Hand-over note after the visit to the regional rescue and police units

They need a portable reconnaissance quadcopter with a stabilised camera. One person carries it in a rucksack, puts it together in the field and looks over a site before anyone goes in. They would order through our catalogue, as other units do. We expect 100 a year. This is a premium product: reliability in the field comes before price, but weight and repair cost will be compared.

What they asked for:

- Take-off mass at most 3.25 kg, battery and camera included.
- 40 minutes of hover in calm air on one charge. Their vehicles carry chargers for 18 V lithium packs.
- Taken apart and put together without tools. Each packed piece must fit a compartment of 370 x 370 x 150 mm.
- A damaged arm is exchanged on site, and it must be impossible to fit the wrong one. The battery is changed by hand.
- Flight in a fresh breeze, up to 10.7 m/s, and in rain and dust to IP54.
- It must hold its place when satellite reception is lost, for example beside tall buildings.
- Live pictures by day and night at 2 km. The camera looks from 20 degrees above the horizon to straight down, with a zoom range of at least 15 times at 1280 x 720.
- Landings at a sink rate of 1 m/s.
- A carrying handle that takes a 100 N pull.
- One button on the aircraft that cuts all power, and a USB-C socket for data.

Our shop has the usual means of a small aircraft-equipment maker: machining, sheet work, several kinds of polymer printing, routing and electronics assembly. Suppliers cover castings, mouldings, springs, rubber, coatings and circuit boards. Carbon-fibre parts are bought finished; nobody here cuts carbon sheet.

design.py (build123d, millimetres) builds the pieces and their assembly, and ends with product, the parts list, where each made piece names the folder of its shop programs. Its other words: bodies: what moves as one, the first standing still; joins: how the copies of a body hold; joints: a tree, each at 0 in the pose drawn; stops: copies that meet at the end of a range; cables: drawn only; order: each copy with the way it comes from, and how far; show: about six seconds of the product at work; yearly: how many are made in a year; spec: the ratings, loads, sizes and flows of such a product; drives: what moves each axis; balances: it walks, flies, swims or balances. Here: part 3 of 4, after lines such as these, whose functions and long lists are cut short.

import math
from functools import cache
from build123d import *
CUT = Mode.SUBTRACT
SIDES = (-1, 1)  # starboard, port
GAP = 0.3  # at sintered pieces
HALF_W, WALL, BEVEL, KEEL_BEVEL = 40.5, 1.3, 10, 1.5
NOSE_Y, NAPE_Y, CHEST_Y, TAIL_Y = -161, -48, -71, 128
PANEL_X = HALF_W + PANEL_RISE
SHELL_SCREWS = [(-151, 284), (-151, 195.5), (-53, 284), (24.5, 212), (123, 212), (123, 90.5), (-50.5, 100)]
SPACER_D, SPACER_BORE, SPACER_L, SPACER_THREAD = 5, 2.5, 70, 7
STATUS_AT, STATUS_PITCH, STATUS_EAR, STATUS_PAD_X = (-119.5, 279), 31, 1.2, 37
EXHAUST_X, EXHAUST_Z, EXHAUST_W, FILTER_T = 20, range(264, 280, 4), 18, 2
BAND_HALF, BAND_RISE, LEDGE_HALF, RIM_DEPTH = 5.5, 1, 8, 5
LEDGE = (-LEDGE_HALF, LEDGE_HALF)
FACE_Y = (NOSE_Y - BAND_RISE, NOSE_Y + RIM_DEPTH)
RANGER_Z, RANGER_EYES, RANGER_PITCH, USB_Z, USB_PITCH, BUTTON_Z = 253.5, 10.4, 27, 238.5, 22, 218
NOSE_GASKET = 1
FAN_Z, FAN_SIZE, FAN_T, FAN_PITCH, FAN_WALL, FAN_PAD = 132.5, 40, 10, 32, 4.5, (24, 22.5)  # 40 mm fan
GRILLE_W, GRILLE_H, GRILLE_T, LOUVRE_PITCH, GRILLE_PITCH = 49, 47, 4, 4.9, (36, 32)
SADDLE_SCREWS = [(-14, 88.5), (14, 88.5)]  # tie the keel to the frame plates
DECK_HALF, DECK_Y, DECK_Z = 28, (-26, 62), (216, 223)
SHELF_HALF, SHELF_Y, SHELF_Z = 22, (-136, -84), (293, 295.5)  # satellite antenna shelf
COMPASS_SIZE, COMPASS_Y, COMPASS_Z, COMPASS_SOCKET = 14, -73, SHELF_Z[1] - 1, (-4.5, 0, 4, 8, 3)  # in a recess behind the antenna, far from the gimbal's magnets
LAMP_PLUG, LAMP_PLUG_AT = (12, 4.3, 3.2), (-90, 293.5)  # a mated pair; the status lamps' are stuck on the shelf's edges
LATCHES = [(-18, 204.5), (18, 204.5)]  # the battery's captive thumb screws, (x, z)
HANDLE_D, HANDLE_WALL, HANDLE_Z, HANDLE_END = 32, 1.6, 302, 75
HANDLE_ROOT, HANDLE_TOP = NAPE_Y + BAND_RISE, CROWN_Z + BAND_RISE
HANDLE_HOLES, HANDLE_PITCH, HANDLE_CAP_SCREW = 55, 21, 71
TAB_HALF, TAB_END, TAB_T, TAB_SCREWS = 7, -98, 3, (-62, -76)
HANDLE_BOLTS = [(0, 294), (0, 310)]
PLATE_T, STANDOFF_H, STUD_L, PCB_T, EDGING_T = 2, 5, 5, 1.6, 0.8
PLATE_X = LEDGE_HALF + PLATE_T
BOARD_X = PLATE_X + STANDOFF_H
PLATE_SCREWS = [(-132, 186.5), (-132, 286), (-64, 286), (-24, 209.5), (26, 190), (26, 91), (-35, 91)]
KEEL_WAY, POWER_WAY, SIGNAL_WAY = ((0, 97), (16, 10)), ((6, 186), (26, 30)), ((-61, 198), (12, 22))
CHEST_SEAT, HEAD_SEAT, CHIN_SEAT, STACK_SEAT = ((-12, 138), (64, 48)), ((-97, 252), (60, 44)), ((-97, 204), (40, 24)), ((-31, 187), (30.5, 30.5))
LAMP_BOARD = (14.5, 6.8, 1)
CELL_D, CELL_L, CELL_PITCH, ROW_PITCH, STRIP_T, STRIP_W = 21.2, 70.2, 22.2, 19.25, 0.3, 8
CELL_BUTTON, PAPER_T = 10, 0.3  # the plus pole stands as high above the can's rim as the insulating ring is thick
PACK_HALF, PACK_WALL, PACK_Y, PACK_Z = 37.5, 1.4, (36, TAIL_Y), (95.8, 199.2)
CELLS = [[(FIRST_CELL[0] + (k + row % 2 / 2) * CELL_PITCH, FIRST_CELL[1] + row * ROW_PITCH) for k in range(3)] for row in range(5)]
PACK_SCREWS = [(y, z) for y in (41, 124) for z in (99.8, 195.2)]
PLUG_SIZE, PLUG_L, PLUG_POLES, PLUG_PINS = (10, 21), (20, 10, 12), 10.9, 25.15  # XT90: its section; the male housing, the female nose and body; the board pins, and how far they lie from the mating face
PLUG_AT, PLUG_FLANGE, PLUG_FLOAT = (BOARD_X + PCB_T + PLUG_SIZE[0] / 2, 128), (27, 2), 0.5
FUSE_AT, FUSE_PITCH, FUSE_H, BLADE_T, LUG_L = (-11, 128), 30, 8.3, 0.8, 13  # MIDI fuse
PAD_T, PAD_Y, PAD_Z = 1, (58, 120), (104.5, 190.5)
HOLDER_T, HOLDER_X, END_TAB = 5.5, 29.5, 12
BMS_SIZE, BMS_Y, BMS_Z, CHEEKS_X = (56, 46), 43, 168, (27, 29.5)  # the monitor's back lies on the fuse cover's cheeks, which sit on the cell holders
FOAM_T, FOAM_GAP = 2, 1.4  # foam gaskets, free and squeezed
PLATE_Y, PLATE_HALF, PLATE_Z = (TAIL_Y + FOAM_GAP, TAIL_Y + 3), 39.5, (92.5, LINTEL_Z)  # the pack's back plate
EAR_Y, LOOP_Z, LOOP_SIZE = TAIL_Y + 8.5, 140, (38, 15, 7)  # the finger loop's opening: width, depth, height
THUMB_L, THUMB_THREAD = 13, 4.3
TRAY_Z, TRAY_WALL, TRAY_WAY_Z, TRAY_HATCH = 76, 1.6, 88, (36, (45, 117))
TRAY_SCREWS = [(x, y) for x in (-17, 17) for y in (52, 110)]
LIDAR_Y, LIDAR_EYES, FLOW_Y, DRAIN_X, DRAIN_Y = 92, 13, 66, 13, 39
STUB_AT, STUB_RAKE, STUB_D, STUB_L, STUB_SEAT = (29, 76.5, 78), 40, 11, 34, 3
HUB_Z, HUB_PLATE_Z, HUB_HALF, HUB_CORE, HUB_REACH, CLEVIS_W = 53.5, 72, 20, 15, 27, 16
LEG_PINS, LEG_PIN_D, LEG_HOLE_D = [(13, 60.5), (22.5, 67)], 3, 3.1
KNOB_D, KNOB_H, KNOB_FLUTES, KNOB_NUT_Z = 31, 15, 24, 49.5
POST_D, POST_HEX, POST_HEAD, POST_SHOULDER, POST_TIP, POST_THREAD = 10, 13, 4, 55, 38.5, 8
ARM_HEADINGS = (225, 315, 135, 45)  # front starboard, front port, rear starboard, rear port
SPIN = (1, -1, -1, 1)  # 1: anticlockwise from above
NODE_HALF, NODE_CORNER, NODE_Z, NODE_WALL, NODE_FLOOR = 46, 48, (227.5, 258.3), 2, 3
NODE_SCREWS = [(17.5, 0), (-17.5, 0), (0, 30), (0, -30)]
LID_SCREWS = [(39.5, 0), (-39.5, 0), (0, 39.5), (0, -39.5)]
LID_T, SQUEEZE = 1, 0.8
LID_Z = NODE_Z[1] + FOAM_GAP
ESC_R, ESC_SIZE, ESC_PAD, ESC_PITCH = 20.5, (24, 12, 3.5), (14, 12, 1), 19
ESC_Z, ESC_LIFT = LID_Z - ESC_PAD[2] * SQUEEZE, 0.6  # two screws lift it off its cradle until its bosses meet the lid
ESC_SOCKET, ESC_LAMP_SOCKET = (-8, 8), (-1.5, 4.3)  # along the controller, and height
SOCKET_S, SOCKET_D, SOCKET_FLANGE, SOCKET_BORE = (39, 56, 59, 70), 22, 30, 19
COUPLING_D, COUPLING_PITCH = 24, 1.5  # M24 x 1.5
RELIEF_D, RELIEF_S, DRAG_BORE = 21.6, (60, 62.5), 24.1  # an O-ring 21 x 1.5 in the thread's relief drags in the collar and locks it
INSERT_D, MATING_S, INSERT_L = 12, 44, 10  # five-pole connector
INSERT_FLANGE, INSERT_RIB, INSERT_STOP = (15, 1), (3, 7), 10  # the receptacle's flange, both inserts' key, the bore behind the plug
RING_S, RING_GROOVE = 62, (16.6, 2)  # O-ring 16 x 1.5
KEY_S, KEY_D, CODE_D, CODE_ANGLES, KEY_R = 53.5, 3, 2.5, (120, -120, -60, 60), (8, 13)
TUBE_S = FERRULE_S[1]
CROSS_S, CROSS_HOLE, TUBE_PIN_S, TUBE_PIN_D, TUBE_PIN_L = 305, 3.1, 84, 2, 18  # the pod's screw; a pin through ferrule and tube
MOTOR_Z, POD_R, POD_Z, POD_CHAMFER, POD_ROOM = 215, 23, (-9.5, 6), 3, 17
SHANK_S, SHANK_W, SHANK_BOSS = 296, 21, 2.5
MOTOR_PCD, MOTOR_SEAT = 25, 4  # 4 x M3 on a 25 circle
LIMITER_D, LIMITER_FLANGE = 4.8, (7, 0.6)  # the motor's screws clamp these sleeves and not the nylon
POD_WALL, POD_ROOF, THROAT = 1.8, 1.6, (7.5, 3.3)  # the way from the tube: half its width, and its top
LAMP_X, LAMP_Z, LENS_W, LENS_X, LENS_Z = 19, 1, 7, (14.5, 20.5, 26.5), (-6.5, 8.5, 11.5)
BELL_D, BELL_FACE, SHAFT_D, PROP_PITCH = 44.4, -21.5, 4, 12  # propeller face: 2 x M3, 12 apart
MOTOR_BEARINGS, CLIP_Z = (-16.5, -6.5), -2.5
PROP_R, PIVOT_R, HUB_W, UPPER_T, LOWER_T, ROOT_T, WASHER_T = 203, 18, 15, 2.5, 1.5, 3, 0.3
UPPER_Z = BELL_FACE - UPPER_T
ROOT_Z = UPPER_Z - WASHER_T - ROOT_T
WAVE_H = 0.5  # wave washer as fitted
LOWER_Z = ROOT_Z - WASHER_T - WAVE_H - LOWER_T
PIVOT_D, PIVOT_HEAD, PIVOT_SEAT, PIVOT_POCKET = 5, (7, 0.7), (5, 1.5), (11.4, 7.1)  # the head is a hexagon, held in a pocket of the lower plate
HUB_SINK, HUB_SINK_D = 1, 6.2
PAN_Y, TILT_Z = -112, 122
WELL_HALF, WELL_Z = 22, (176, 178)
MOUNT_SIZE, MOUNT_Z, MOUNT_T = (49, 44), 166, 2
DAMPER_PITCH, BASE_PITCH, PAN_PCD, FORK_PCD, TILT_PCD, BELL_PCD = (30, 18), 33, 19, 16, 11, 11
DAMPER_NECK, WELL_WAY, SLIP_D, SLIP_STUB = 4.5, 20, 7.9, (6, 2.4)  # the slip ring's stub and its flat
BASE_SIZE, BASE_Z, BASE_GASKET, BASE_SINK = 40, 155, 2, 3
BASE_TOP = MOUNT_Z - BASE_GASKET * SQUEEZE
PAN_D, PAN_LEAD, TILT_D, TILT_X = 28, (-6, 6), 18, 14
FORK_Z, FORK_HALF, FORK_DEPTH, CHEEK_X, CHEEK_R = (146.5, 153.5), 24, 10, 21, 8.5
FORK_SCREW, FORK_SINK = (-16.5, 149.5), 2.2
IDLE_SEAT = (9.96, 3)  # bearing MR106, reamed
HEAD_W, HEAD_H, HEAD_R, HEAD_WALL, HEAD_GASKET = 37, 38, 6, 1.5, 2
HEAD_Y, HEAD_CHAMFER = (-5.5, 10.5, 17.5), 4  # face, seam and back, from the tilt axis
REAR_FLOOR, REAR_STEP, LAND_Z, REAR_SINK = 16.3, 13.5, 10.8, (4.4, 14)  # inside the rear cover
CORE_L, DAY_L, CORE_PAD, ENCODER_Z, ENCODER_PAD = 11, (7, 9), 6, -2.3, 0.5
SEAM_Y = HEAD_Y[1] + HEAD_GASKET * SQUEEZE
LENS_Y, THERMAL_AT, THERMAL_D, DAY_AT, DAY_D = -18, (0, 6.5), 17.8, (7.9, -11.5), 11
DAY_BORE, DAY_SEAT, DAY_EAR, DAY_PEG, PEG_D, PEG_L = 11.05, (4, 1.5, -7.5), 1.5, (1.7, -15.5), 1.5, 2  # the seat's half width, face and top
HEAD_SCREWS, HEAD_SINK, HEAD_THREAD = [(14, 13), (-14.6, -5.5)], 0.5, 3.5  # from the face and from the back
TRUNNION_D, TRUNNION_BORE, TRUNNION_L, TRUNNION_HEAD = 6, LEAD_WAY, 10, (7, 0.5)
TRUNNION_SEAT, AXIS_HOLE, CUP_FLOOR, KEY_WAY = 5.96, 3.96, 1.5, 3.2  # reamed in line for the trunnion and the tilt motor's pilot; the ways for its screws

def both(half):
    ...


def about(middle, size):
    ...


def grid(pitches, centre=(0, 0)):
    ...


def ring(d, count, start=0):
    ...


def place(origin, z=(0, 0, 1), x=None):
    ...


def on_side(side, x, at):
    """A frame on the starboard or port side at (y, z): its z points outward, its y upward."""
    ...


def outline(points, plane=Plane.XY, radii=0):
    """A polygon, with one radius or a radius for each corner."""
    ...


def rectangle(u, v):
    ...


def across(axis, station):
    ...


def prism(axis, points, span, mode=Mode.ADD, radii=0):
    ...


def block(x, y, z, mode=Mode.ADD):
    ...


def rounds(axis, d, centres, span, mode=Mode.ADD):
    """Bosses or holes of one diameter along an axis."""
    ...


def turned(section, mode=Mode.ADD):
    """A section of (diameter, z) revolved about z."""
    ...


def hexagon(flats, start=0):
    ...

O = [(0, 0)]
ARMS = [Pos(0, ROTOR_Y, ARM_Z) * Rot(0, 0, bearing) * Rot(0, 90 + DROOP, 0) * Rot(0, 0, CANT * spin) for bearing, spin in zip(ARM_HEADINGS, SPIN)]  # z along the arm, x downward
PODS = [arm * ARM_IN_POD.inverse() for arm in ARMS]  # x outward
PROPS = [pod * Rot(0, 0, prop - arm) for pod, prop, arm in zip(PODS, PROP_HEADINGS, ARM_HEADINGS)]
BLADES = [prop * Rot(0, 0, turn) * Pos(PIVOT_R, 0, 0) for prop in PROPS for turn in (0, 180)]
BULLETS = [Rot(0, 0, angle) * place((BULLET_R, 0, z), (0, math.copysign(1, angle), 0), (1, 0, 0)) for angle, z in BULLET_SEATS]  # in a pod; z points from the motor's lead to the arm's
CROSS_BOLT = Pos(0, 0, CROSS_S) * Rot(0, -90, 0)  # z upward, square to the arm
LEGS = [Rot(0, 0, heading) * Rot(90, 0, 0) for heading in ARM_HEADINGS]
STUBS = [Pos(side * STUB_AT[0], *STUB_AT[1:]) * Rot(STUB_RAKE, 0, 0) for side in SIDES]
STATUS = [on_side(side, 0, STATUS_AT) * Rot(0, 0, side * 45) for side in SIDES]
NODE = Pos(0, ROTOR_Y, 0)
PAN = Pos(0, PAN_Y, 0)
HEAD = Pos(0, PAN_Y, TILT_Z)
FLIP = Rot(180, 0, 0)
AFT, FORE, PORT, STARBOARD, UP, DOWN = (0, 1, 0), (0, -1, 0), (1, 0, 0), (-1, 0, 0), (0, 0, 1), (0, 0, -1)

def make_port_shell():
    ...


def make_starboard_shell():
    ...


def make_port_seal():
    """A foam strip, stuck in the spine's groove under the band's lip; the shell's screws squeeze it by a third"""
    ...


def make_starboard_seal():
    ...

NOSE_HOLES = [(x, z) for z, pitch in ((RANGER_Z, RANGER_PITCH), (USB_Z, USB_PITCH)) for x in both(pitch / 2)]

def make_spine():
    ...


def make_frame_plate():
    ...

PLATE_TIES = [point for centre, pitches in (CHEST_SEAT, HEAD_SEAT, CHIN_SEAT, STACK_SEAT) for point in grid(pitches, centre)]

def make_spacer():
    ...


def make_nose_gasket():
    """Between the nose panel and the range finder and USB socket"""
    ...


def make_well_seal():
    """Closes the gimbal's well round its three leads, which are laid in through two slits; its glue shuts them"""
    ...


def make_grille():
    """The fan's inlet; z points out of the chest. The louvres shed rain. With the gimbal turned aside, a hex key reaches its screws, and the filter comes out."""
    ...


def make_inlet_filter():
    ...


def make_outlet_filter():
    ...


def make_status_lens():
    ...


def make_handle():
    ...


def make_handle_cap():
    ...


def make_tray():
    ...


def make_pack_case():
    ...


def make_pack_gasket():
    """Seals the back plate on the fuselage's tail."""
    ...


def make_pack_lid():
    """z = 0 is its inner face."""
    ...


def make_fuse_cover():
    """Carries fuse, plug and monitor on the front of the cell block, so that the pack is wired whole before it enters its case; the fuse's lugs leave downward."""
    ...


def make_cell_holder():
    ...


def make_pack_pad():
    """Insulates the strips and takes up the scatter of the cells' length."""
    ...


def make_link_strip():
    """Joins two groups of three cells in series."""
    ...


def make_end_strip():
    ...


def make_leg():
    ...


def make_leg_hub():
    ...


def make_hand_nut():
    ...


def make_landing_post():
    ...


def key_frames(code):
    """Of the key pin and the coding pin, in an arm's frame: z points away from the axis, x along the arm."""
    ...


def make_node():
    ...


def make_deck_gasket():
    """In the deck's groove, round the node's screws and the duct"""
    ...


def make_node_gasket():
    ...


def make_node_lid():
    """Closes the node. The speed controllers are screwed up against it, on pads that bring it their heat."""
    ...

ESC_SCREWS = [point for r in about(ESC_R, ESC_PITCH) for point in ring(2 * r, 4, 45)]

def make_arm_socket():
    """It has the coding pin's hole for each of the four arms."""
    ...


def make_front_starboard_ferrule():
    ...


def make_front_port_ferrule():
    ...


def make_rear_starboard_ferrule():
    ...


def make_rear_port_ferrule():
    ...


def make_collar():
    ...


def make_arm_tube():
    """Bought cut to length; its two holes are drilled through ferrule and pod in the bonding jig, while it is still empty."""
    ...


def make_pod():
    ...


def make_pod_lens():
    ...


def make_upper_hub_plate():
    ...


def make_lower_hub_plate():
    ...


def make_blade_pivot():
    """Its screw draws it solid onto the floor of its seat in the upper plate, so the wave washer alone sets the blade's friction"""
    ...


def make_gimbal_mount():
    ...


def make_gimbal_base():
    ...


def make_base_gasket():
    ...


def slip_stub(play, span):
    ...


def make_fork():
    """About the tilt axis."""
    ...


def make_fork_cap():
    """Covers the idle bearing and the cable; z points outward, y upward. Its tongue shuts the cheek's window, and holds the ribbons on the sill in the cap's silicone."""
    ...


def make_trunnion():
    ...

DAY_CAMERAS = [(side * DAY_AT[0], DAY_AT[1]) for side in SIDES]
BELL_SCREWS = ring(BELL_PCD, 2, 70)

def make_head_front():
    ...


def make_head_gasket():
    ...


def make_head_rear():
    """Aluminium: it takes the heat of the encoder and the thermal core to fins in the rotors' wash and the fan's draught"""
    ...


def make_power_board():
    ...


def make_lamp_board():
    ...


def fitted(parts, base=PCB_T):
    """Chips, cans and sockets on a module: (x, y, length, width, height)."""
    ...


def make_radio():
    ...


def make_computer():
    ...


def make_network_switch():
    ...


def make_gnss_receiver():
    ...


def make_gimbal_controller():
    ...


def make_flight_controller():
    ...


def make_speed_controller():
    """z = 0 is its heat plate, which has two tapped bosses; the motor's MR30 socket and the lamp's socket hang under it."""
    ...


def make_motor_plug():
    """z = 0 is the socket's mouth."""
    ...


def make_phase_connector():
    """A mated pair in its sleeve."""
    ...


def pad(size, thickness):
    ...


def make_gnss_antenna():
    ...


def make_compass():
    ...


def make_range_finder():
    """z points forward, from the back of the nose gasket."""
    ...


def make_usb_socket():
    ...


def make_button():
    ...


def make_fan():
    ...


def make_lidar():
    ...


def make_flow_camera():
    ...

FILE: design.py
def make_stub_antenna():
    with BuildPart() as stub:
        turned([(0, 8), (6, 8), (6, 0), (STUB_D, 0), (STUB_D, -STUB_L), (0, -STUB_L)])
        fillet(stub.edges().sort_by(Axis.Z)[0], 3.5)
    return stub.part


def make_cell():
    """The plus pole is at +z."""
    foot, top = about(0, CELL_L)
    rim = top - PAPER_T
    with BuildPart() as cell:
        turned([(0, foot), (CELL_D - 0.8, foot), (CELL_D, foot + 0.4), (CELL_D, rim - 0.4), (CELL_D - 0.8, rim), (CELL_BUTTON, rim), (CELL_BUTTON, top), (0, top)])
    return cell.part


def make_bms():
    with BuildPart() as bms:
        fitted([(0, 0, *BMS_SIZE, PCB_T)], 0)
        fitted([*((x, -14, 6, 8, 2.3) for x in (-20, -10, 0, 10, 20)), (0, 6, 8, 8, 1.5), (-14, 19, 16, 5, 3.5)])
    return bms.part


def make_pack_plug():
    """z points aft from the mating face."""
    flange = PACK_WALL + GAP / 2
    with BuildPart() as plug:
        block(both(3.8), both(9.3), (-PLUG_L[1], 0))
        chamfer(plug.faces().sort_by(Axis.Z)[0].edges(), 0.8)
        block(*(about(0, size) for size in PLUG_SIZE), (0, PLUG_L[2]))
        block(about(0, PLUG_SIZE[0]), about(0, PLUG_FLANGE[0]), (flange, flange + PLUG_FLANGE[1]))
        rounds("z", 4.5, [(0, y) for y in both(PLUG_POLES / 2)], (-PLUG_L[1], -1), CUT)
    return plug.part


def make_bay_plug():
    """XT90PW-M; it lies on the power board, with its two poles bent down through it."""
    poles, board = [(0, y) for y in both(PLUG_POLES / 2)], -PLUG_SIZE[0] / 2
    with BuildPart() as plug:
        block(*(about(0, size) for size in PLUG_SIZE), (-PLUG_L[0], -0.5))
        block(both(3.9), both(9.4), (-PLUG_L[1] - 0.5, 0), CUT)
        loft([outline(rectangle(both(3.9 + lead), both(9.4 + lead)), across("z", lead - 1)) for lead in (0, 0.5)], ruled=True, mode=CUT)
        rounds("z", 4.5, poles, (-PLUG_PINS - 2.2, -1.5))
        rounds("x", 3.7, [(y, -PLUG_PINS) for _, y in poles], (board - PCB_T - 1, 0))
    return plug.part


def make_fuse():
    with BuildPart() as fuse:
        block(both(8), both(6), (0, FUSE_H))
        block(both(20.5), both(6), about(FUSE_H / 2, BLADE_T))
        rounds("z", 5.3, [(x, 0) for x in both(FUSE_PITCH / 2)], (0, FUSE_H), CUT)
    return fuse.part


def make_lug():
    with BuildPart() as lug:
        rounds("z", 10, O, (0, BLADE_T))
        block(both(2.5), (0, LUG_L), (0, BLADE_T))
        block(both(2.5), (6, LUG_L), (0, 3.5))
        rounds("z", 5.3, O, (0, BLADE_T), CUT)
    return lug.part


def edging(window):
    """A strip that lines a frame plate's window; z = 0 is the plate's outer face."""
    with BuildPart() as lining:
        for grow, span, mode in ((0, (-PLATE_T, 0), Mode.ADD), (1, (0, EDGING_T), Mode.ADD), (-EDGING_T, (-PLATE_T, EDGING_T), CUT)):
            prism("z", rectangle(*(about(0, size + 2 * grow) for size in window[1])), span, mode, 4 + grow)
    return lining.part


CONTACTS = [(-1.2, 3.4), (1.2, 3.4), (1.2, -3.4), (-1.2, -3.4)]  # three phases and the lamp's pair, in an arm's frame


def insert_body(span):
    width, reach = INSERT_RIB
    rounds("z", INSERT_D, O, span)
    block((0, reach - 0.1), about(0, width), span)


def make_arm_receptacle():
    with BuildPart() as receptacle:
        insert_body((-INSERT_L, 0))
        rounds("z", INSERT_FLANGE[0], O, (-INSERT_FLANGE[1], 0))
        rounds("z", 2, ring(7, 5), (-6, 0), CUT)
    return receptacle.part


def make_arm_plug():
    with BuildPart() as plug:
        insert_body((0.2, INSERT_L))
        rounds("z", 2, ring(7, 5), (-5, 0.2))
    return plug.part


def make_limiter():
    flange, height = LIMITER_FLANGE
    with BuildPart() as limiter:
        turned([(3.2, 0), (LIMITER_D, 0), (LIMITER_D, MOTOR_SEAT - height), (flange, MOTOR_SEAT - height), (flange, MOTOR_SEAT), (3.2, MOTOR_SEAT)])
    return limiter.part


def make_motor_base():
    """z = 0 is the mounting face; the motor hangs below it."""
    (low, high), seat = MOTOR_BEARINGS, 8.99
    with BuildPart() as base:
        turned([(seat, 0), (31, 0), (31, -4.5), (24, -6), (13, -7), (13, low), (seat, low), (seat, low + 4), (7.6, low + 4), (7.6, high), (seat, high)])
        rounds("z", 3, ring(MOTOR_PCD, 4, 45), (-6, 0), CUT)
    return base.part

def make_motor_stator():
    with BuildPart() as stator:
        turned([(13, -16), (22, -16), (22, -10), (13, -10)])
        with Locations((0, 0, -13)):
            with PolarLocations(15, 18):
                Box(9.2, 1.8, 6)
            with PolarLocations(19.2, 18):
                Box(0.8, 5.4, 6)
            with PolarLocations(15, 18):
                Box(6, 3.9, 8)
    return stator.part


def make_motor_bell():
    low = MOTOR_BEARINGS[0]
    with BuildPart() as bell:
        turned([(0, UPPER_Z), (SHAFT_D, UPPER_Z), (SHAFT_D, BELL_FACE), (18, BELL_FACE), (18, -20.5), (BELL_D, -18), (BELL_D, -10), (BELL_D - 2, -10), (BELL_D - 2, -16.8),
                (18, -19), (18, -17), (5.4, -17), (5.4, low), (SHAFT_D, low), (SHAFT_D, CLIP_Z), (3.2, CLIP_Z), (3.2, CLIP_Z + 0.65), (SHAFT_D, CLIP_Z + 0.65), (SHAFT_D, -0.6), (0, -0.6)])
        with BuildSketch(across("z", BELL_FACE)):
            Circle(BELL_D / 2 - 2.2)
            Circle(10.5, mode=CUT)
            with PolarLocations(0, 3):
                Rectangle(BELL_D, 3.5, mode=CUT)
        extrude(amount=5, mode=CUT)
        with Locations((0, 0, -13)), PolarLocations(20.65, 24):
            Box(1.4, 4.2, 6)
        rounds("z", 3, [(x, 0) for x in both(PROP_PITCH / 2)], (BELL_FACE, -17), CUT)
    return bell.part


def aerofoil(station, lead, trail, height, pitch, thickness):
    """A cambered section from y = lead back to y = trail, whose nose is at that height."""
    nose, tail = Vector(lead, height), Vector(trail, height - (lead - trail) * math.tan(math.radians(pitch)))
    middle = (nose + tail) / 2
    with BuildSketch(across("x", station)) as sketch:
        with BuildLine():
            ThreePointArc(nose, middle + Vector(0, 0.8 * thickness), tail)
            ThreePointArc(tail, middle - Vector(0, 0.2 * thickness), nose)
        make_face()
    return sketch.sketch


@cache
def make_ccw_blade():
    """About its pivot; x along the span, the leading edge toward +y."""
    tip = PROP_R - PIVOT_R
    with BuildPart() as blade:
        loft([aerofoil(8, 8.5, -30, 2.4, 12.5, 2.2), aerofoil(tip + 1, 8, -8, 0.4, 10, 0.9)], ruled=True)
        with BuildSketch(across("z", -10)):
            with BuildLine():
                Polyline((20, -27), (tip - 4, -6.5), (tip, 2), (tip - 7, 6), (9, 6.2), (9, -5))
                ThreePointArc((9, -5), (18, -13), (20, -27))
            make_face()
        extrude(amount=20, mode=Mode.INTERSECT)
        rounds("z", 14, O, (0, ROOT_T))
        prism("y", [(0, 0), (19, 0), (20, 1), (19, 2.8), (10, 2.8), (9, ROOT_T), (0, ROOT_T)], both(6.5))
        rounds("z", PIVOT_D, O, (0, ROOT_T), CUT)
    return blade.part


def make_cw_blade():
    with BuildPart() as blade:
        add(mirror(make_ccw_blade(), Plane.XZ, mode=Mode.PRIVATE))
    return blade.part


PAN_H, TILT_H = MOUNT_Z - FORK_Z[1], CHEEK_X - TILT_X


def gimbal_stator(d, height, bore, holes, depth):
    """The fixed part of a hollow-shaft gimbal motor, with its bearings and encoder; z = 0 is its base."""
    with BuildPart() as stator:
        turned([(bore, 0), (d, 0), (d, -depth), (d - 4, -depth), (d - 4, depth - height + 0.3), (bore, depth - height + 0.3)])
        rounds("z", 2, holes, (-depth - 1, 0), CUT)
    return stator.part


def gimbal_rotor(d, height, bore, holes, depth, thread_d=2, pilot=0):
    with BuildPart() as rotor:
        turned([(bore, -height), (d, -height), (d, -depth - 0.3), (d - 3.6, -depth - 0.3), (d - 3.6, depth - height), (bore, depth - height)])
        rounds("z", thread_d, holes, (-height, depth - height), CUT)
        if pilot:
            turned(rectangle((bore, pilot), (-height - CUP_FLOOR, -height)))
    return rotor.part


def make_slip_ring():
    with BuildPart() as capsule:
        turned([(0, 3), (SLIP_D, 3), (SLIP_D, 1), (12, 1), (12, 0), (SLIP_D, 0), (SLIP_D, -14), (0, -14)])
    return capsule.part


def make_slip_ring_rotor():
    with BuildPart() as rotor:
        add(slip_stub(0, (FORK_Z[1] - 3 - MOUNT_Z - MOUNT_T, -14)))
    return rotor.part


def make_thermal_camera():
    """z points forward from the inside of the head's face."""
    reach = HEAD_Y[0] + HEAD_WALL - LENS_Y
    with BuildPart() as camera:
        block(both(10.5), both(10.5), (-CORE_L, 0))
        with BuildSketch(Plane.XZ):
            with BuildLine():
                Polyline((0, reach + 1), (0, 0), (THERMAL_D / 2, 0), (THERMAL_D / 2, reach))
                RadiusArc((THERMAL_D / 2, reach), (0, reach + 1), -40)
            make_face()
        revolve(axis=Axis.Z)
    return camera.part


def make_day_camera(long_lens=False):
    """z points forward from the inside of the head's face; the ear points to the other camera."""
    inside, inward = HEAD_Y[0] + HEAD_WALL, -SIDES[long_lens]
    reach, seat = inside - LENS_Y, inside - DAY_SEAT[1]
    glass = [(DAY_D - 2, reach - 1.5), (0, reach - 1.2)] if long_lens else [(DAY_D - 3, reach - 1.5), (5, reach - 1.5), (3, reach - 0.8), (0, reach - 0.6)]
    with BuildPart() as camera:
        turned([(0, -DAY_L[long_lens]), (DAY_D, -DAY_L[long_lens]), (DAY_D, reach - 0.5), (DAY_D - 1.5, reach - 0.5), *glass])
        block((0, inward * (DAY_AT[0] - 0.2)), (-DAY_D / 2 + 0.2, DAY_SEAT[2] - DAY_AT[1]), (seat - DAY_EAR, seat))
        rounds("z", 2.5, [(inward * DAY_AT[0], 0)], (seat - DAY_EAR, seat), CUT)
        rounds("z", PEG_D, [(inward * (DAY_AT[0] - DAY_PEG[0]), DAY_PEG[1] - DAY_AT[1])], (seat, seat + PEG_L))
    return camera.part


def make_camera_board():
    with BuildPart() as board:
        fitted([(0, 0, 22, 24, 1)], 0)
        fitted([(0, 2, 10, 10, 1.2), (0, 9.5, 10, 3, 1.5), *((x, -9, 7, 3, 1.5) for x in both(7)), (-8, 3, 3, 8, 1.5)], 1)
    return board.part


def make_gimbal_damper():
    """A thin-walled ball whose necks button into the mount and the well's roof; z = 0 is the mount's top face."""
    height, neck, bead = WELL_Z[0] - MOUNT_Z - MOUNT_T, DAMPER_NECK, 6.6
    skin = [(neck - 2, -MOUNT_T - 1.2), (bead - 1, -MOUNT_T - 1.2), (bead, -MOUNT_T), (neck, -MOUNT_T), (neck, 0), (bead, 0), (bead, 1), (9, 3)]
    hollow = [(7.6, 3.3), (neck - 2, 1.2)]
    mirrored = lambda points: [(d, height - z) for d, z in reversed(points)]
    with BuildPart() as damper:
        turned(skin + mirrored(skin) + mirrored(hollow) + hollow)
    return damper.part


def make_standoff():
    with BuildPart() as post:
        prism("z", hexagon(4.5), (0, STANDOFF_H))
        rounds("z", 2.5, O, (-STUD_L, 0))
        rounds("z", 2.5, O, (1, STANDOFF_H), CUT)
    return post.part


def make_plate_tie():
    with BuildPart() as tie:
        prism("z", hexagon(4.5), LEDGE)
        rounds("z", 2.5, O, LEDGE, CUT)
    return tie.part


# ---------------------------------------------------------------- standard parts

HEADS = {("ISO7380", 2.5): (4.7, 1.4, 1.5), ("ISO7380", 3): (5.7, 1.65, 2), ("ISO7380", 5): (9.5, 2.75, 3), ("ISO4762", 1.6): (3, 1.6, 1.5), ("ISO4762", 2): (3.8, 2, 1.5), ("ISO4762", 4): (7, 4, 3),
         ("ISO10642", 2): (4.48, 1.24, 1.3), ("ISO10642", 3): (6.72, 1.86, 2), ("TAPPING", 2.2): (4.2, 1.83, 1.3), ("TAPPING", 2.9): (5.5, 2.41, 1.8), ("WOOD", 2.2): (4.4, 1.1, 1.3)}


@cache
def screw(kind, d, length):
    head, height, key = HEADS[kind, d]
    tip = [(0, -length), (0.8 * d, -length), (d, 0.1 * d - length)] if kind.startswith("ISO") else [(0, -length), (0.2 * d, -length), (d, 0.8 * d - length)]
    sunk = kind in ("ISO10642", "WOOD")
    crown = {"ISO4762": [(head, 0.9 * height), (0.9 * head, height)], "ISO7380": [(head, 0.15 * height), (0.8 * head, 0.65 * height), (0.45 * head, height)],
             "TAPPING": [(head, 0.5 * height), (0.65 * head, height)]}
    top = 0 if sunk else height
    with BuildPart() as part:
        turned(tip + ([(d, -height), (head, 0)] if sunk else [(d, 0), (head, 0), *crown[kind]]) + [(0, top)])
        prism("z", hexagon(key), (top - 0.6 * height, top), CUT)
    return part.part


def nut(d, flats, height):
    with BuildPart() as part:
        prism("z", hexagon(flats), (0, height))
        turned([(d, 0), (flats, 0), (1.2 * flats, 0.06 * flats), (1.2 * flats, height - 0.06 * flats), (flats, height), (d, height)], Mode.INTERSECT)
    return part.part


def lock_nut(d, flats, height, crown):
    """With a nylon insert; crown: its lower and upper diameter, and the whole height."""
    with BuildPart() as part:
        add(nut(d, flats, height))
        turned([(d, height), (crown[0], height), (crown[1], crown[2]), (d, crown[2])])
    return part.part


def sleeve(bore, outside, span):
    with BuildPart() as part:
        turned(rectangle((bore, outside), span))
    return part.part


def dowel(d, length):
    with BuildPart() as part:
        rounds("z", d, O, (0, length))
        chamfer(part.edges().filter_by(GeomType.CIRCLE), d / 10)
    return part.part


def o_ring(bore, cord):
    with BuildPart() as part:
        Torus((bore + cord) / 2, cord / 2)
    return part.part


def make_clip():
    with BuildPart() as part:
        turned(rectangle((3.2, 7), (0, 0.6)))
        prism("z", [(0, -1.3), (4, -2), (4, 2), (0, 1.3)], (0, 0.6), CUT)
    return part.part


def make_thumb_screw():
    """Its neck runs free in the ear's insert, behind which its thread is caught."""
    with BuildPart() as part:
        turned([(0, -THUMB_L), (2.4, -THUMB_L), (3, 0.3 - THUMB_L), (3, THUMB_THREAD - THUMB_L), (2.2, THUMB_THREAD - THUMB_L), (2.2, -0.5), (3, -0.5), (3, 0), (7, 0), (7, 2), (12, 2), (12, 6), (0, 6)])
    return part.part


# ---------------------------------------------------------------- assembly

def seat_frames(*seats):
    """The four screw frames, on the plate's face, of each (side, seat)."""
    return [on_side(side, PLATE_X, point) for side, (centre, pitches) in seats for point in grid(pitches, centre)]


def nose(z, y=FACE_Y[1] + NOSE_GASKET * SQUEEZE):
    return place((0, y, z), FORE, PORT)


def up(z):
    return Pos(0, 0, z)


SEATS = seat_frames((-1, HEAD_SEAT), (1, HEAD_SEAT), (-1, CHIN_SEAT), (1, CHIN_SEAT), (-1, CHEST_SEAT), (1, CHEST_SEAT), (-1, STACK_SEAT))
DAMPERS = [PAN * Pos(*point, MOUNT_Z + MOUNT_T) for point in grid(DAMPER_PITCH)]
GRILLE = nose(FAN_Z, CHEST_Y)
OUTLETS = [nose(sum(EXHAUST_Z) / len(EXHAUST_Z), NAPE_Y - WALL) * Pos(x, 0) for x in both(EXHAUST_X)] + [Pos(x, DRAIN_Y, TRAY_Z + TRAY_WALL) for x in both(DRAIN_X)]
GRILLE_SEATS = [GRILLE * Pos(*point) for point in grid(GRILLE_PITCH)]
NOSE_SCREWS = [nose(z) * Pos(x, 0, -2) * FLIP for x, z in NOSE_HOLES]
PACK_PLUG = place((PLUG_AT[0], PACK_Y[0], PLUG_AT[1]), AFT, PORT)
FUSE = place((FUSE_AT[0], PACK_Y[0] + PACK_WALL, FUSE_AT[1]), AFT, PORT)
FUSE_BLADES = [FUSE * Pos(x, 0, (FUSE_H - BLADE_T) / 2) for x in both(FUSE_PITCH / 2)]
LATCH_SEATS = [place((x, TAIL_Y, z), AFT) for x, z in LATCHES]
EARS = [frame * up(EAR_Y - TAIL_Y) for frame in LATCH_SEATS]
ESCS = [NODE * Rot(0, 0, heading) * Pos(ESC_R, 0, ESC_Z) for heading in ARM_HEADINGS]
LAMPS = [pod * place((LAMP_X, 0, LAMP_Z), PORT, UP) for pod in PODS] + [frame * up(STATUS_PAD_X - LAMP_BOARD[2]) for frame in STATUS]
MOTOR_PLUGS = [esc * Pos(ESC_SOCKET[0], 0, -ESC_SIZE[2] - ESC_SOCKET[1]) for esc in ESCS]
LAMP_PLUGS = [pod * up(POD_Z[1] - POD_ROOF) * FLIP for pod in PODS] + [on_side(side, SHELF_HALF, LAMP_PLUG_AT) for side in SIDES]
ESC_SEATS = [NODE * Pos(*point, LID_Z + LID_T) for point in ESC_SCREWS]
MOTOR_RACES = [pod * up(z) for pod in PODS for z in MOTOR_BEARINGS]
MOTOR_HOLES = [pod * Pos(*point) for pod in PODS for point in ring(MOTOR_PCD, 4, 45)]
KEYS = [[arm * frame * up(KEY_R[0]) for frame in key_frames(code)] for arm, code in zip(ARMS, CODE_ANGLES)]
IDLE = HEAD * place((-FORK_HALF, 0, 0), STARBOARD, FORE)
TILT_MOTOR = HEAD * place((CHEEK_X, 0, 0), PORT, AFT)
OPTICS = HEAD * place((0, HEAD_Y[0] + HEAD_WALL, 0), FORE, PORT)
YZ = Plane.YZ.location
CELL_FRAMES = [YZ * Pos(*centre) * Rot(180 * (k % 2), 0, 0) for k, row in enumerate(CELLS) for centre in row]
HOLDERS = [YZ * turn * up(HOLDER_X - HOLDER_T / 2) for turn in (Pos(0, 2 * CELLS[2][0][1]) * FLIP, Location())]
LINKS = [YZ * Pos(*CELLS[row][0], -CELL_L / 2 - STRIP_T) for row in (0, 2)] + [YZ * Pos(*CELLS[row][0], CELL_L / 2 + STRIP_T) * FLIP for row in (2, 4)]
TERMINALS = [YZ * Pos(*CELLS[0][0], CELL_L / 2), YZ * Pos(*CELLS[4][0], -CELL_L / 2 - STRIP_T)]
HANDLE_SEATS = [place((x, HANDLE_ROOT, z), AFT) for x, z in HANDLE_BOLTS]
HANDLE_CAP = place((0, HANDLE_END, HANDLE_Z), AFT, PORT)

if __name__ == "__main__":
    copies = lambda piece, frames: [frame * piece for frame in frames]
    lens, status_lens = make_pod_lens(), make_status_lens()
    inner_ring, outer_ring = sleeve(4, 5.6, (0, 4)), sleeve(5.9, 9, (0, 4))
    m3_insert, m4_insert = sleeve(3, 4, (-5, 0)), sleeve(4, 5, (-6, 0))
    small_tapping, short_tapping, m3_lock_nut = screw("TAPPING", 2.2, 6.5), screw("TAPPING", 2.9, 6.5), lock_nut(3, 5.5, 2.4, (5.2, 4.4, 4))
    pan_holes, fork_holes, tilt_holes = ring(PAN_PCD, 4), ring(FORK_PCD, 4, 45), ring(TILT_PCD, 3, 90)
    assembly = Compound(children=[
        Location() * make_spine(),  # Spine-1
        Location() * make_starboard_shell(),  # Starboard shell-1
        Location() * make_port_shell(),  # Port shell-1
        Location() * make_starboard_seal(),  # Starboard seal-1
        Location() * make_port_seal(),  # Port seal-1
        *copies(make_spacer(), [YZ * Pos(*point, -SPACER_L / 2) for point in SHELL_SCREWS]),  # Spacer
        *copies(screw("ISO7380", 3, 10), [on_side(side, HALF_W, point) for side in SIDES for point in SHELL_SCREWS]),  # Shell screw
        *copies(make_frame_plate(), [YZ * up(x) for x in (-PLATE_X, LEDGE_HALF)]),  # Frame plate
        *copies(screw("TAPPING", 2.9, 9.5), [on_side(side, PLATE_X, point) for side in SIDES for point in PLATE_SCREWS + SADDLE_SCREWS]),  # Plate screw
        *copies(edging(KEEL_WAY), [on_side(side, PLATE_X, KEEL_WAY[0]) for side in SIDES]),  # Keel edging
        *copies(edging(POWER_WAY), [on_side(side, PLATE_X, POWER_WAY[0]) for side in SIDES]),  # Power edging
        *copies(edging(SIGNAL_WAY), [on_side(side, PLATE_X, SIGNAL_WAY[0]) for side in SIDES]),  # Signal edging
        *copies(make_plate_tie(), [YZ * Pos(*point) for point in PLATE_TIES]),  # Plate tie
        *copies(screw("ISO7380", 2.5, 5), seat_frames((1, STACK_SEAT))),  # Tie screw
        *copies(make_standoff(), SEATS),  # Standoff
        *copies(screw("ISO7380", 2.5, 5), [frame * up(STANDOFF_H + PCB_T) for frame in SEATS]),  # Board screw
        on_side(-1, BOARD_X, HEAD_SEAT[0]) * make_computer(),  # Mission computer-1
        on_side(1, BOARD_X, HEAD_SEAT[0]) * make_network_switch(),  # Network switch-1
        on_side(-1, BOARD_X, CHIN_SEAT[0]) * make_gimbal_controller(),  # Gimbal controller-1
        on_side(1, BOARD_X, CHIN_SEAT[0]) * make_gnss_receiver(),  # Satellite receiver-1
        on_side(-1, BOARD_X, CHEST_SEAT[0]) * make_radio(),  # Radio-1
        on_side(1, BOARD_X, CHEST_SEAT[0]) * make_power_board(),  # Power board-1
        on_side(-1, BOARD_X, STACK_SEAT[0]) * make_flight_controller(),  # Flight controller-1
        Pos(0, sum(SHELF_Y) / 2, SHELF_Z[1]) * make_gnss_antenna(),  # Satellite antenna-1
        Pos(0, COMPASS_Y, COMPASS_Z) * make_compass(),  # Compass-1
        nose(0) * make_nose_gasket(),  # Nose gasket-1
        nose(RANGER_Z) * make_range_finder(),  # Range finder-1
        nose(USB_Z) * make_usb_socket(),  # USB socket-1
        *copies(small_tapping, NOSE_SCREWS),  # Nose screw
        nose(BUTTON_Z, FACE_Y[0]) * make_button(),  # Power button-1
        nose(BUTTON_Z, FACE_Y[1]) * FLIP * nut(12, 14, 2.5),  # Button nut-1
        GRILLE * make_grille(),  # Grille-1
        GRILLE * up(-FILTER_T) * make_inlet_filter(),  # Inlet filter-1
        *copies(make_outlet_filter(), OUTLETS),  # Outlet filter
        GRILLE * up(-FAN_WALL - FAN_T) * make_fan(),  # Fan-1
        *copies(screw("ISO7380", 3, 6), [frame * up(GRILLE_T - 2) for frame in GRILLE_SEATS]),  # Grille screw
        *copies(sleeve(3, 4, (-4, 0)), GRILLE_SEATS),  # Grille insert
        STATUS[0] * up(PANEL_X) * status_lens,  # Green status lens-1
        STATUS[1] * up(PANEL_X) * status_lens,  # Red status lens-1
        *copies(short_tapping, [frame * Pos(x, 0, PANEL_X + STATUS_EAR) for frame in STATUS for x in both(STATUS_PITCH / 2)]),  # Lens screw
        *copies(make_lamp_board(), LAMPS),  # Lamp board
        *copies(pad(LAMP_PLUG[:2], LAMP_PLUG[2]), LAMP_PLUGS),  # Lamp plug
        Location() * make_handle(),  # Handle-1
        HANDLE_CAP * make_handle_cap(),  # Handle cap-1
        *copies(short_tapping, [on_side(side, HANDLE_D / 2, (HANDLE_CAP_SCREW, HANDLE_Z)) for side in SIDES]),  # Cap screw
        *copies(screw("ISO10642", 3, 8), [Pos(0, y, HANDLE_TOP + TAB_T) for y in TAB_SCREWS]),  # Tab screw
        *copies(screw("ISO4762", 4, 10), [frame * up(4) for frame in HANDLE_SEATS]),  # Handle bolt
        *copies(m3_insert, [*(Pos(0, y, HANDLE_TOP) for y in TAB_SCREWS), *LATCH_SEATS]),  # M3 insert
        *copies(m4_insert, [*(NODE * Pos(*point, DECK_Z[1]) for point in NODE_SCREWS), *HANDLE_SEATS]),  # M4 insert
        Location() * make_tray(),  # Sensor tray-1
        *copies(screw("TAPPING", 2.9, 9.5), [Pos(*point, TRAY_Z) * FLIP for point in TRAY_SCREWS]),  # Tray screw
        Pos(0, LIDAR_Y, TRAY_Z + TRAY_WALL) * make_lidar(),  # Lidar-1
        Pos(0, FLOW_Y, TRAY_Z + TRAY_WALL) * make_flow_camera(),  # Flow camera-1
        *copies(make_stub_antenna(), STUBS),  # Stub antenna
        *copies(nut(6, 8, 2), [frame * up(STUB_SEAT) * Rot(0, 0, 30) for frame in STUBS]),  # Antenna nut
        Location() * make_pack_case(),  # Pack case-1
        YZ * up(PACK_HALF - PACK_WALL) * make_pack_lid(),  # Pack lid-1
        *copies(screw("WOOD", 2.2, 8), [YZ * Pos(*point, PACK_HALF) for point in PACK_SCREWS]),  # Pack screw
        *copies(make_cell(), CELL_FRAMES),  # Cell
        *copies(sleeve(CELL_BUTTON + 0.5, CELL_D - 0.2, (CELL_L / 2 - PAPER_T, CELL_L / 2)), CELL_FRAMES),  # Insulating ring
        *copies(make_cell_holder(), HOLDERS),  # Cell holder
        *copies(make_link_strip(), LINKS),  # Link strip
        *copies(make_end_strip(), TERMINALS),  # End strip
        nose(BMS_Z, BMS_Y) * make_bms(),  # Battery monitor-1
        *copies(make_pack_pad(), [YZ * up(x) for x in (PACK_WALL - PACK_HALF, PACK_HALF - PACK_WALL - PAD_T)]),  # Pack pad
        FUSE * make_fuse(),  # Pack fuse-1
        *copies(screw("ISO7380", 5, 6), [frame * FLIP for frame in FUSE_BLADES]),  # Fuse screw
        *copies(make_lug(), [frame * up(BLADE_T) for frame in FUSE_BLADES]),  # Fuse lug
        *copies(nut(5, 8, 2.5), [frame * up(2 * BLADE_T) for frame in FUSE_BLADES]),  # Fuse nut
        Location() * make_fuse_cover(),  # Fuse cover-1
        PACK_PLUG * make_pack_plug(),  # Pack plug-1
        PACK_PLUG * make_bay_plug(),  # Bay plug-1
        nose(0, PLATE_Y[0]) * make_pack_gasket(),  # Pack gasket-1
        *copies(sleeve(3, 4, (-4, 0)), EARS),  # Ear insert
        *copies(sleeve(3.2, 7, (0, 0.5)), EARS),  # Thumb washer
        *copies(make_thumb_screw(), [frame * up(0.5) for frame in EARS]),  # Thumb screw
        Rot(0, 0, 30) * make_landing_post(),  # Landing post-1
        Location() * make_leg_hub(),  # Leg hub-1
        *copies(make_leg(), LEGS),  # Leg
        *copies(dowel(LEG_PIN_D, CLEVIS_W), [leg * Pos(*pin, -CLEVIS_W / 2) for leg in LEGS for pin in LEG_PINS]),  # Leg pin
        Location() * make_hand_nut(),  # Hand nut-1
        up(KNOB_NUT_Z) * FLIP * lock_nut(POST_THREAD, 13, 6.8, (12.2, 10.4, 9.2)),  # Post nut-1
        NODE * up(DECK_Z[1] - FOAM_GAP) * make_deck_gasket(),  # Deck gasket-1
        NODE * make_node(),  # Arm node-1
        *copies(screw("ISO4762", 4, 8), [NODE * Pos(*point, DECK_Z[1] + NODE_FLOOR) for point in NODE_SCREWS]),  # Node screw
        NODE * up(NODE_Z[1]) * make_node_gasket(),  # Node gasket-1
        NODE * up(LID_Z) * make_node_lid(),  # Node lid-1
        *copies(sleeve(2.5, 3.5, (-4, 0)), [NODE * Pos(*point, LID_Z) for point in LID_SCREWS]),  # Lid insert
        *copies(screw("ISO7380", 2.5, 6), [NODE * Pos(*point, LID_Z + LID_T) for point in LID_SCREWS]),  # Lid screw
        *copies(make_speed_controller(), ESCS),  # Speed controller
        *copies(pad(ESC_PAD[:2], ESC_PAD[2]), ESCS),  # Controller pad
        *copies(sleeve(2.7, 6, (0, 0.5)), ESC_SEATS),  # Sealing washer
        *copies(screw("ISO7380", 2.5, 4), [frame * up(0.5) for frame in ESC_SEATS]),  # Controller screw
        *copies(make_motor_plug(), MOTOR_PLUGS),  # Motor plug
        *copies(make_arm_socket(), ARMS),  # Arm socket
        *copies(make_arm_receptacle(), [arm * up(MATING_S) for arm in ARMS]),  # Arm receptacle
        *copies(make_arm_plug(), [arm * up(MATING_S) for arm in ARMS]),  # Arm plug
        ARMS[0] * make_front_starboard_ferrule(),  # Front starboard ferrule-1
        ARMS[1] * make_front_port_ferrule(),  # Front port ferrule-1
        ARMS[2] * make_rear_starboard_ferrule(),  # Rear starboard ferrule-1
        ARMS[3] * make_rear_port_ferrule(),  # Rear port ferrule-1
        *copies(o_ring(16, 1.5), [arm * up(RING_S) for arm in ARMS]),  # Arm seal
        *copies(o_ring(21, 1.5), [arm * up(sum(RELIEF_S) / 2) for arm in ARMS]),  # Collar ring
        *copies(dowel(KEY_D, KEY_R[1] - KEY_R[0]), [key for key, _ in KEYS]),  # Key pin
        *copies(dowel(CODE_D, KEY_R[1] - KEY_R[0]), [code for _, code in KEYS]),  # Coding pin
        *copies(dowel(TUBE_PIN_D, TUBE_PIN_L), [arm * place((-TUBE_PIN_L / 2, 0, TUBE_PIN_S), PORT) for arm in ARMS]),  # Tube pin
        *copies(make_collar(), ARMS),  # Collar
        *copies(make_arm_tube(), [arm * up(TUBE_S) for arm in ARMS]),  # Arm tube
        *copies(make_pod(), PODS),  # Motor pod
        *copies(screw("ISO7380", 3, 25), [arm * CROSS_BOLT * up(SHANK_W / 2) for arm in ARMS]),  # Cross screw
        *copies(m3_lock_nut, [arm * CROSS_BOLT * up(-SHANK_W / 2) * FLIP for arm in ARMS]),  # Cross nut
        *copies(lens, PODS[0::2]),  # Green lens
        *copies(lens, PODS[1::2]),  # Red lens
        *copies(make_phase_connector(), [pod * seat for pod in PODS for seat in BULLETS]),  # Phase connector
        *copies(make_motor_base(), PODS),  # Motor base
        *copies(make_motor_stator(), PODS),  # Motor stator
        *copies(make_motor_bell(), PROPS),  # Motor bell
        *copies(outer_ring, MOTOR_RACES),  # Bearing outer ring
        *copies(inner_ring, MOTOR_RACES),  # Bearing inner ring
        *copies(make_clip(), [prop * up(CLIP_Z) for prop in PROPS]),  # Shaft clip
        *copies(make_limiter(), MOTOR_HOLES),  # Motor sleeve
        *copies(screw("ISO7380", 3, 8), [frame * up(MOTOR_SEAT) for frame in MOTOR_HOLES]),  # Motor screw
        *copies(make_upper_hub_plate(), [prop * up(UPPER_Z) for prop in PROPS]),  # Upper hub plate
        *copies(make_lower_hub_plate(), [prop * up(LOWER_Z) for prop in PROPS]),  # Lower hub plate
        *copies(screw("ISO7380", 3, 6), [prop * Pos(x, 0, UPPER_Z + HUB_SINK) * FLIP for prop in PROPS for x in both(PROP_PITCH / 2)]),  # Hub screw
        *copies(make_blade_pivot(), [blade * up(LOWER_Z) for blade in BLADES]),  # Blade pivot
        *copies(screw("ISO7380", 3, 6), [blade * up(BELL_FACE) for blade in BLADES]),  # Pivot screw
        *copies(sleeve(PIVOT_D + 0.1, 12, (0, WASHER_T)), [blade * up(z) for blade in BLADES for z in (ROOT_Z - WASHER_T, ROOT_Z + ROOT_T)]),  # Friction washer
        *copies(sleeve(PIVOT_D + 0.2, 11, (0, WAVE_H)), [blade * up(LOWER_Z + LOWER_T) for blade in BLADES]),  # Wave washer
        *copies(make_ccw_blade(), [blade * up(ROOT_Z) for k, blade in enumerate(BLADES) if SPIN[k // 2] > 0]),  # Anticlockwise blade
        *copies(make_cw_blade(), [blade * up(ROOT_Z) for k, blade in enumerate(BLADES) if SPIN[k // 2] < 0]),  # Clockwise blade
        PAN * up(MOUNT_Z) * make_gimbal_mount(),  # Gimbal mount-1
        *copies(make_gimbal_damper(), DAMPERS),  # Gimbal damper
        PAN * up(WELL_Z[1]) * make_well_seal(),  # Well seal-1
        PAN * make_gimbal_base(),  # Gimbal base-1
        PAN * up(BASE_TOP) * make_base_gasket(),  # Base gasket-1
        *copies(screw("ISO4762", 2, 10), [PAN * Pos(*point, BASE_Z + BASE_SINK) * FLIP for point in grid((BASE_PITCH, BASE_PITCH))]),  # Base screw

        PAN * up(MOUNT_Z) * gimbal_stator(PAN_D, PAN_H, SLIP_D + 0.5, pan_holes, 4),  # Pan stator-1
        PAN * up(MOUNT_Z) * gimbal_rotor(PAN_D, PAN_H, SLIP_D + 0.5, fork_holes, 4),  # Pan rotor-1
        *copies(screw("ISO4762", 2, 5), [PAN * Pos(*point, MOUNT_Z + MOUNT_T) for point in pan_holes]),  # Pan screw
        PAN * up(MOUNT_Z + MOUNT_T) * make_slip_ring(),  # Slip ring-1
        PAN * up(MOUNT_Z + MOUNT_T) * make_slip_ring_rotor(),  # Slip ring rotor-1
        HEAD * make_fork(),  # Fork-1
        *copies(screw("ISO4762", 2, 8), [PAN * Pos(*point, FORK_Z[0] + FORK_SINK) * FLIP for point in fork_holes]),  # Fork screw
        place((FORK_SCREW[0], PAN_Y - FORK_DEPTH, FORK_SCREW[1]), FORE) * small_tapping,  # Trim screw-1
        TILT_MOTOR * gimbal_stator(TILT_D, TILT_H, 2, tilt_holes, 2.2),  # Tilt stator-1
        TILT_MOTOR * gimbal_rotor(TILT_D, TILT_H, 2, BELL_SCREWS, 2.2, 1.6, AXIS_HOLE - 0.02),  # Tilt rotor-1
        *copies(screw("ISO4762", 1.6, 3), [HEAD * place((TILT_X - CUP_FLOOR, *point), STARBOARD) for point in BELL_SCREWS]),  # Bell screw
        *copies(dowel(KEY_WAY + 0.3, HEAD_WALL), [HEAD * place((-HEAD_W / 2, *point), PORT) for point in BELL_SCREWS]),  # Head plug
        *copies(screw("ISO10642", 2, 5), [TILT_MOTOR * Pos(*point, FORK_HALF - CHEEK_X) for point in tilt_holes]),  # Tilt screw
        IDLE * FLIP * sleeve(7.7, 10, (0, IDLE_SEAT[1])),  # Idle outer ring-1
        IDLE * FLIP * sleeve(TRUNNION_D, 7.4, (0, IDLE_SEAT[1])),  # Idle inner ring-1
        IDLE * make_trunnion(),  # Trunnion-1
        IDLE * make_fork_cap(),  # Fork cap-1
        HEAD * make_head_front(),  # Head front-1
        HEAD * place((0, HEAD_Y[1], 0), AFT, PORT) * make_head_gasket(),  # Head gasket-1
        HEAD * make_head_rear(),  # Head rear-1
        HEAD * place((HEAD_SCREWS[0][0], HEAD_Y[0] + HEAD_SINK, HEAD_SCREWS[0][1]), FORE) * screw("ISO4762", 2, 20),  # Front head screw-1
        HEAD * place((HEAD_SCREWS[1][0], REAR_SINK[1], HEAD_SCREWS[1][1]), AFT) * screw("TAPPING", 2.2, 9.5),  # Rear head screw-1
        OPTICS * Pos(*THERMAL_AT) * make_thermal_camera(),  # Thermal camera-1
        OPTICS * Pos(*DAY_CAMERAS[0]) * make_day_camera(),  # Day camera-1
        OPTICS * Pos(*DAY_CAMERAS[1]) * make_day_camera(long_lens=True),  # Long-lens camera-1
        HEAD * place((0, DAY_SEAT[1] + DAY_EAR, DAY_AT[1]), AFT) * small_tapping,  # Camera screw-1
        HEAD * nose(LAND_Z + 3.2, SEAM_Y) * pad((20, 6), CORE_PAD),  # Core pad-1
        HEAD * nose(ENCODER_Z, REAR_FLOOR) * pad((20, 20), ENCODER_PAD),  # Encoder pad-1
        HEAD * nose(ENCODER_Z, REAR_FLOOR - ENCODER_PAD) * make_camera_board(),  # Camera board-1
    ])


# ---------------------------------------------------------------- product

OLIVE, BLACK, CARBON, ANODISED, STEEL, PCB = "#343e28 paint", "#151618 plastic", "#2b2e35 plastic", "#202125 anodised", "stainless steel", "#1d5a35 plastic"
GREEN, RED = "#35c850 plastic", "#c81e28 plastic"
LAMINATE, ALUMINIUM, ACETAL = "phenolic laminate", "aluminium 6061-T6", "acetal (POM)"
MOTOR = "4006 brushless outrunner motor, 380 rpm/V, 18 V 15 A"
PAN_MOTOR, TILT_MOTOR_NAME = "2205 hollow-shaft gimbal motor with magnetic encoder, 12 V 0.5 A", "1403 gimbal motor with magnetic encoder, 12 V 0.3 A"
SLIP_RING, IDLE_BEARING = "18-way capsule slip ring 7.9 mm, 1 A", "ball bearing MR106-2RS, 6 x 10 x 3"


def made(folder, material, finish, **more):
    return {"folder": folder, "material": material, "finish": finish, **more}


def unit(name, grams, finish=BLACK, **more):
    return {"bought": name, "grams": grams, "finish": finish, **more}


def standard(name, finish=STEEL):
    return {"bought": name, "finish": finish, **({"material": "stainless steel 304"} if finish == STEEL else {})}


def thread(d, pitch, span, centres=O, male=False):
    return [{"male": male, "d": d, "pitch": pitch, "from": [*centre, span[0]], "to": [*centre, span[1]]} for centre in centres]


def each(piece, *numbers):
    """Copies by number: one number n stands for 1 to n, two for a run."""
    first, last = (1, *numbers)[-2:]
    return [f"{piece}-{k}" for k in range(first, last + 1)]


def share(piece, k, count):
    """The copies of a piece that belong to arm, rotor or blade k."""
    return each(piece, k * count + 1, (k + 1) * count)


def point(frame, *local):
    return [round(v, 2) for v in (frame * Pos(*local)).position]


def heading(frame, *local):
    return [round(v, 4) for v in (frame * Pos(*local)).position - frame.position]


pieces = {
    "Spine": made("spine", "PA12", BLACK),
    "Starboard shell": made("starboard_shell", "PA12", OLIVE),
    "Port shell": made("port_shell", "PA12", OLIVE),
    "Spacer": made("spacer", ALUMINIUM, "aluminium"),
    "Frame plate": made("frame_plate", LAMINATE, CARBON),
    "Grille": made("grille", "PA12", BLACK),
    "Inlet filter": made("inlet_filter", "foam", "black rubber"),
    "Outlet filter": made("outlet_filter", "foam", "black rubber"),
    "Pack pad": made("pack_pad", "foam", "black rubber"),
    "Pack gasket": made("pack_gasket", "foam", "black rubber"),
    "Well seal": made("well_seal", "foam", "black rubber"),
    "Nose gasket": made("nose_gasket", "silicone", "black rubber"),
    "Green status lens": made("status_lens", "resin", GREEN),
    "Red status lens": made("status_lens", "resin", RED),
    "Handle": made("handle", "PA12", BLACK),
    "Handle cap": made("handle_cap", "PA12", BLACK),
    "Sensor tray": made("tray", "PA12", BLACK),
    "Pack case": made("pack_case", "PA12", BLACK),
    "Pack lid": made("pack_lid", "PA12", BLACK),
    "Fuse cover": made("fuse_cover", "PA12", BLACK),
    "Cell holder": made("cell_holder", "PA12", BLACK),
    "Link strip": made("link_strip", "copper", "copper"),
    "End strip": made("end_strip", "copper", "copper"),
    "Landing post": made("landing_post", ALUMINIUM, "aluminium"),
    "Leg hub": made("leg_hub", "PA12", CARBON),
    "Leg": made("leg", LAMINATE, CARBON),
    "Hand nut": made("hand_nut", "PA12", CARBON),
    "Arm node": made("node", "PA12", BLACK),
    "Node gasket": made("node_gasket", "foam", "black rubber"),
    "Deck gasket": made("deck_gasket", "foam", "black rubber"),
    "Node lid": made("node_lid", "aluminium 5052-H32", ANODISED),
    "Arm socket": made("arm_socket", ALUMINIUM, ANODISED, threads=thread(COUPLING_D, COUPLING_PITCH, (SOCKET_S[3], RELIEF_S[1]), male=True)),
    "Front starboard ferrule": made("front_starboard_ferrule", ALUMINIUM, ANODISED),
    "Front port ferrule": made("front_port_ferrule", ALUMINIUM, ANODISED),
    "Rear starboard ferrule": made("rear_starboard_ferrule", ALUMINIUM, ANODISED),
    "Rear port ferrule": made("rear_port_ferrule", ALUMINIUM, ANODISED),
    "Collar": made("collar", ACETAL, BLACK, threads=thread(COUPLING_D, COUPLING_PITCH, (RELIEF_S[1], SOCKET_S[3] + 1))),
    "Motor pod": made("pod", "PA12", BLACK),
    "Green lens": made("pod_lens", "PETG", GREEN),
    "Red lens": made("pod_lens", "PETG", RED),
    "Upper hub plate": made("upper_hub_plate", "aluminium 7075-T6", ANODISED),
    "Lower hub plate": made("lower_hub_plate", "aluminium 7075-T6", ANODISED),
    "Blade pivot": made("blade_pivot", "stainless steel 303", STEEL),
    "Gimbal mount": made("gimbal_mount", "aluminium 5052-H32", ANODISED),
    "Gimbal base": made("gimbal_base", "PA12", BLACK),
    "Base gasket": made("base_gasket", "silicone", GREEN),
    "Fork": made("fork", "PA12", BLACK),
    "Fork cap": made("fork_cap", "PA12", BLACK),
    "Trunnion": made("trunnion", "stainless steel 303", STEEL),
    "Head front": made("head_front", "PA12", BLACK),
    "Head gasket": made("head_gasket", "silicone", GREEN),
    "Head rear": made("head_rear", ALUMINIUM, ANODISED, threads=[{"male": False, "d": 2, "pitch": 0.4, **{end: [HEAD_SCREWS[0][0], y, HEAD_SCREWS[0][1]] for end, y in (("from", SEAM_Y), ("to", SEAM_Y + HEAD_THREAD))}}]),
    "Power board": made("power_board", "FR4", PCB),
    "Lamp board": made("lamp_board", "FR4", "white plastic"),
    "Motor base": unit(MOTOR, 12, ANODISED, threads=thread(3, 0.5, (0, -5), ring(MOTOR_PCD, 4, 45))),
    "Motor stator": unit(MOTOR, 32, "copper"),
    "Motor bell": unit(MOTOR, 22, "#0e0e10 paint", threads=thread(3, 0.5, (BELL_FACE, -17), [(x, 0) for x in both(PROP_PITCH / 2)])),
    "Anticlockwise blade": unit("carbon folding propeller blade 16 x 5.4, anticlockwise", 11, "#3c3c3e plastic"),
    "Clockwise blade": unit("carbon folding propeller blade 16 x 5.4, clockwise", 11, "#3c3c3e plastic"),
    "Arm tube": unit("roll-wrapped carbon tube 16 x 14 x 250", 18.2, CARBON),
    "Speed controller": unit("brushless speed controller 30 A, 18 V, with heat plate, MR30 motor socket and 5 V lamp socket", 7.5, PCB,
                             threads=thread(2.5, 0.45, (LID_Z - ESC_Z, -2.5), [(x, 0) for x in both(ESC_PITCH / 2)])),
    "Motor plug": unit("MR30 connector, female, 3 poles, 15 A rated, 30 A peak", 1.2, "yellow plastic"),
    "Phase connector": unit("2 mm gold bullet connector, mated pair in a coloured sleeve, 20 A", 0.45),
    "Lamp plug": unit("keyed 2-way wire-to-wire connector, 1.25 mm pitch, mated pair, 1 A", 0.12, "white plastic"),
    **{f"{name} pad": unit(f"self-adhesive thermal gap pad {size}, 5 W/m K", grams, "grey rubber", material="silicone")
       for name, size, grams in (("Controller", "14 x 12 x 1", 0.5), ("Core", "20 x 6 x 6", 2.1), ("Encoder", "20 x 20 x 0.5", 0.6))},
    "Arm receptacle": unit("keyed 5-pole connector insert 12 mm, flanged, sockets, 20 A", 3),
    "Arm plug": unit("keyed 5-pole connector insert 12 mm, pins, 20 A", 3),
    "Cell": unit("21700 lithium-ion cell 3.6 V 5 Ah 25 A", 69, "#3f7fb5 plastic", material="steel DC01"),
    "Insulating ring": unit("self-adhesive fish-paper ring for 21700 cells", 0.09, "#3d6b55 plastic"),
    "Battery monitor": unit("5S protection and balance board 100 A with thermistor", 29, PCB),
    "Pack fuse": unit("MIDI fuse 70 A 32 V", 3.5),
    "Fuse lug": unit("crimp ring lug M5 for 6 mm2, insulated barrel", 1, "copper"),
    "Pack plug": unit("XT90 connector, female, flanged, 90 A", 8, "yellow plastic"),
    "Bay plug": unit("XT90PW-M board connector, male, 90 A", 9, "yellow plastic"),
    "Mission computer": unit("mission computer module with heat sink, 12 V 10 W", 95, ANODISED),
    "Network switch": unit("4-port Ethernet switch board, 12 V 1 W", 24, PCB),
    "Gimbal controller": unit("2-axis gimbal controller board with serial command port, 12 V 3 W", 10, PCB),
    "Satellite receiver": unit("dual-band RTK receiver board, 5 V 0.7 W", 12, PCB),
    "Satellite antenna": unit("dual-band stacked patch antenna 44 mm", 50, "#d8cdb4 plastic"),
    "Compass": unit("three-axis compass board 14 x 14, I2C, 5 V 0.01 W", 1, PCB),
    "Radio": unit("2 x 2 IP mesh radio with heat sink, 12 V 8 W", 95, "aluminium"),
    "Flight controller": unit("flight controller, 30.5 mm stack, three inertial units on an inner damped carrier, 5 V 2.5 W", 18, PCB),
    "Range finder": unit("laser range finder module, 5 V 0.4 W", 7, "#08080a plastic"),
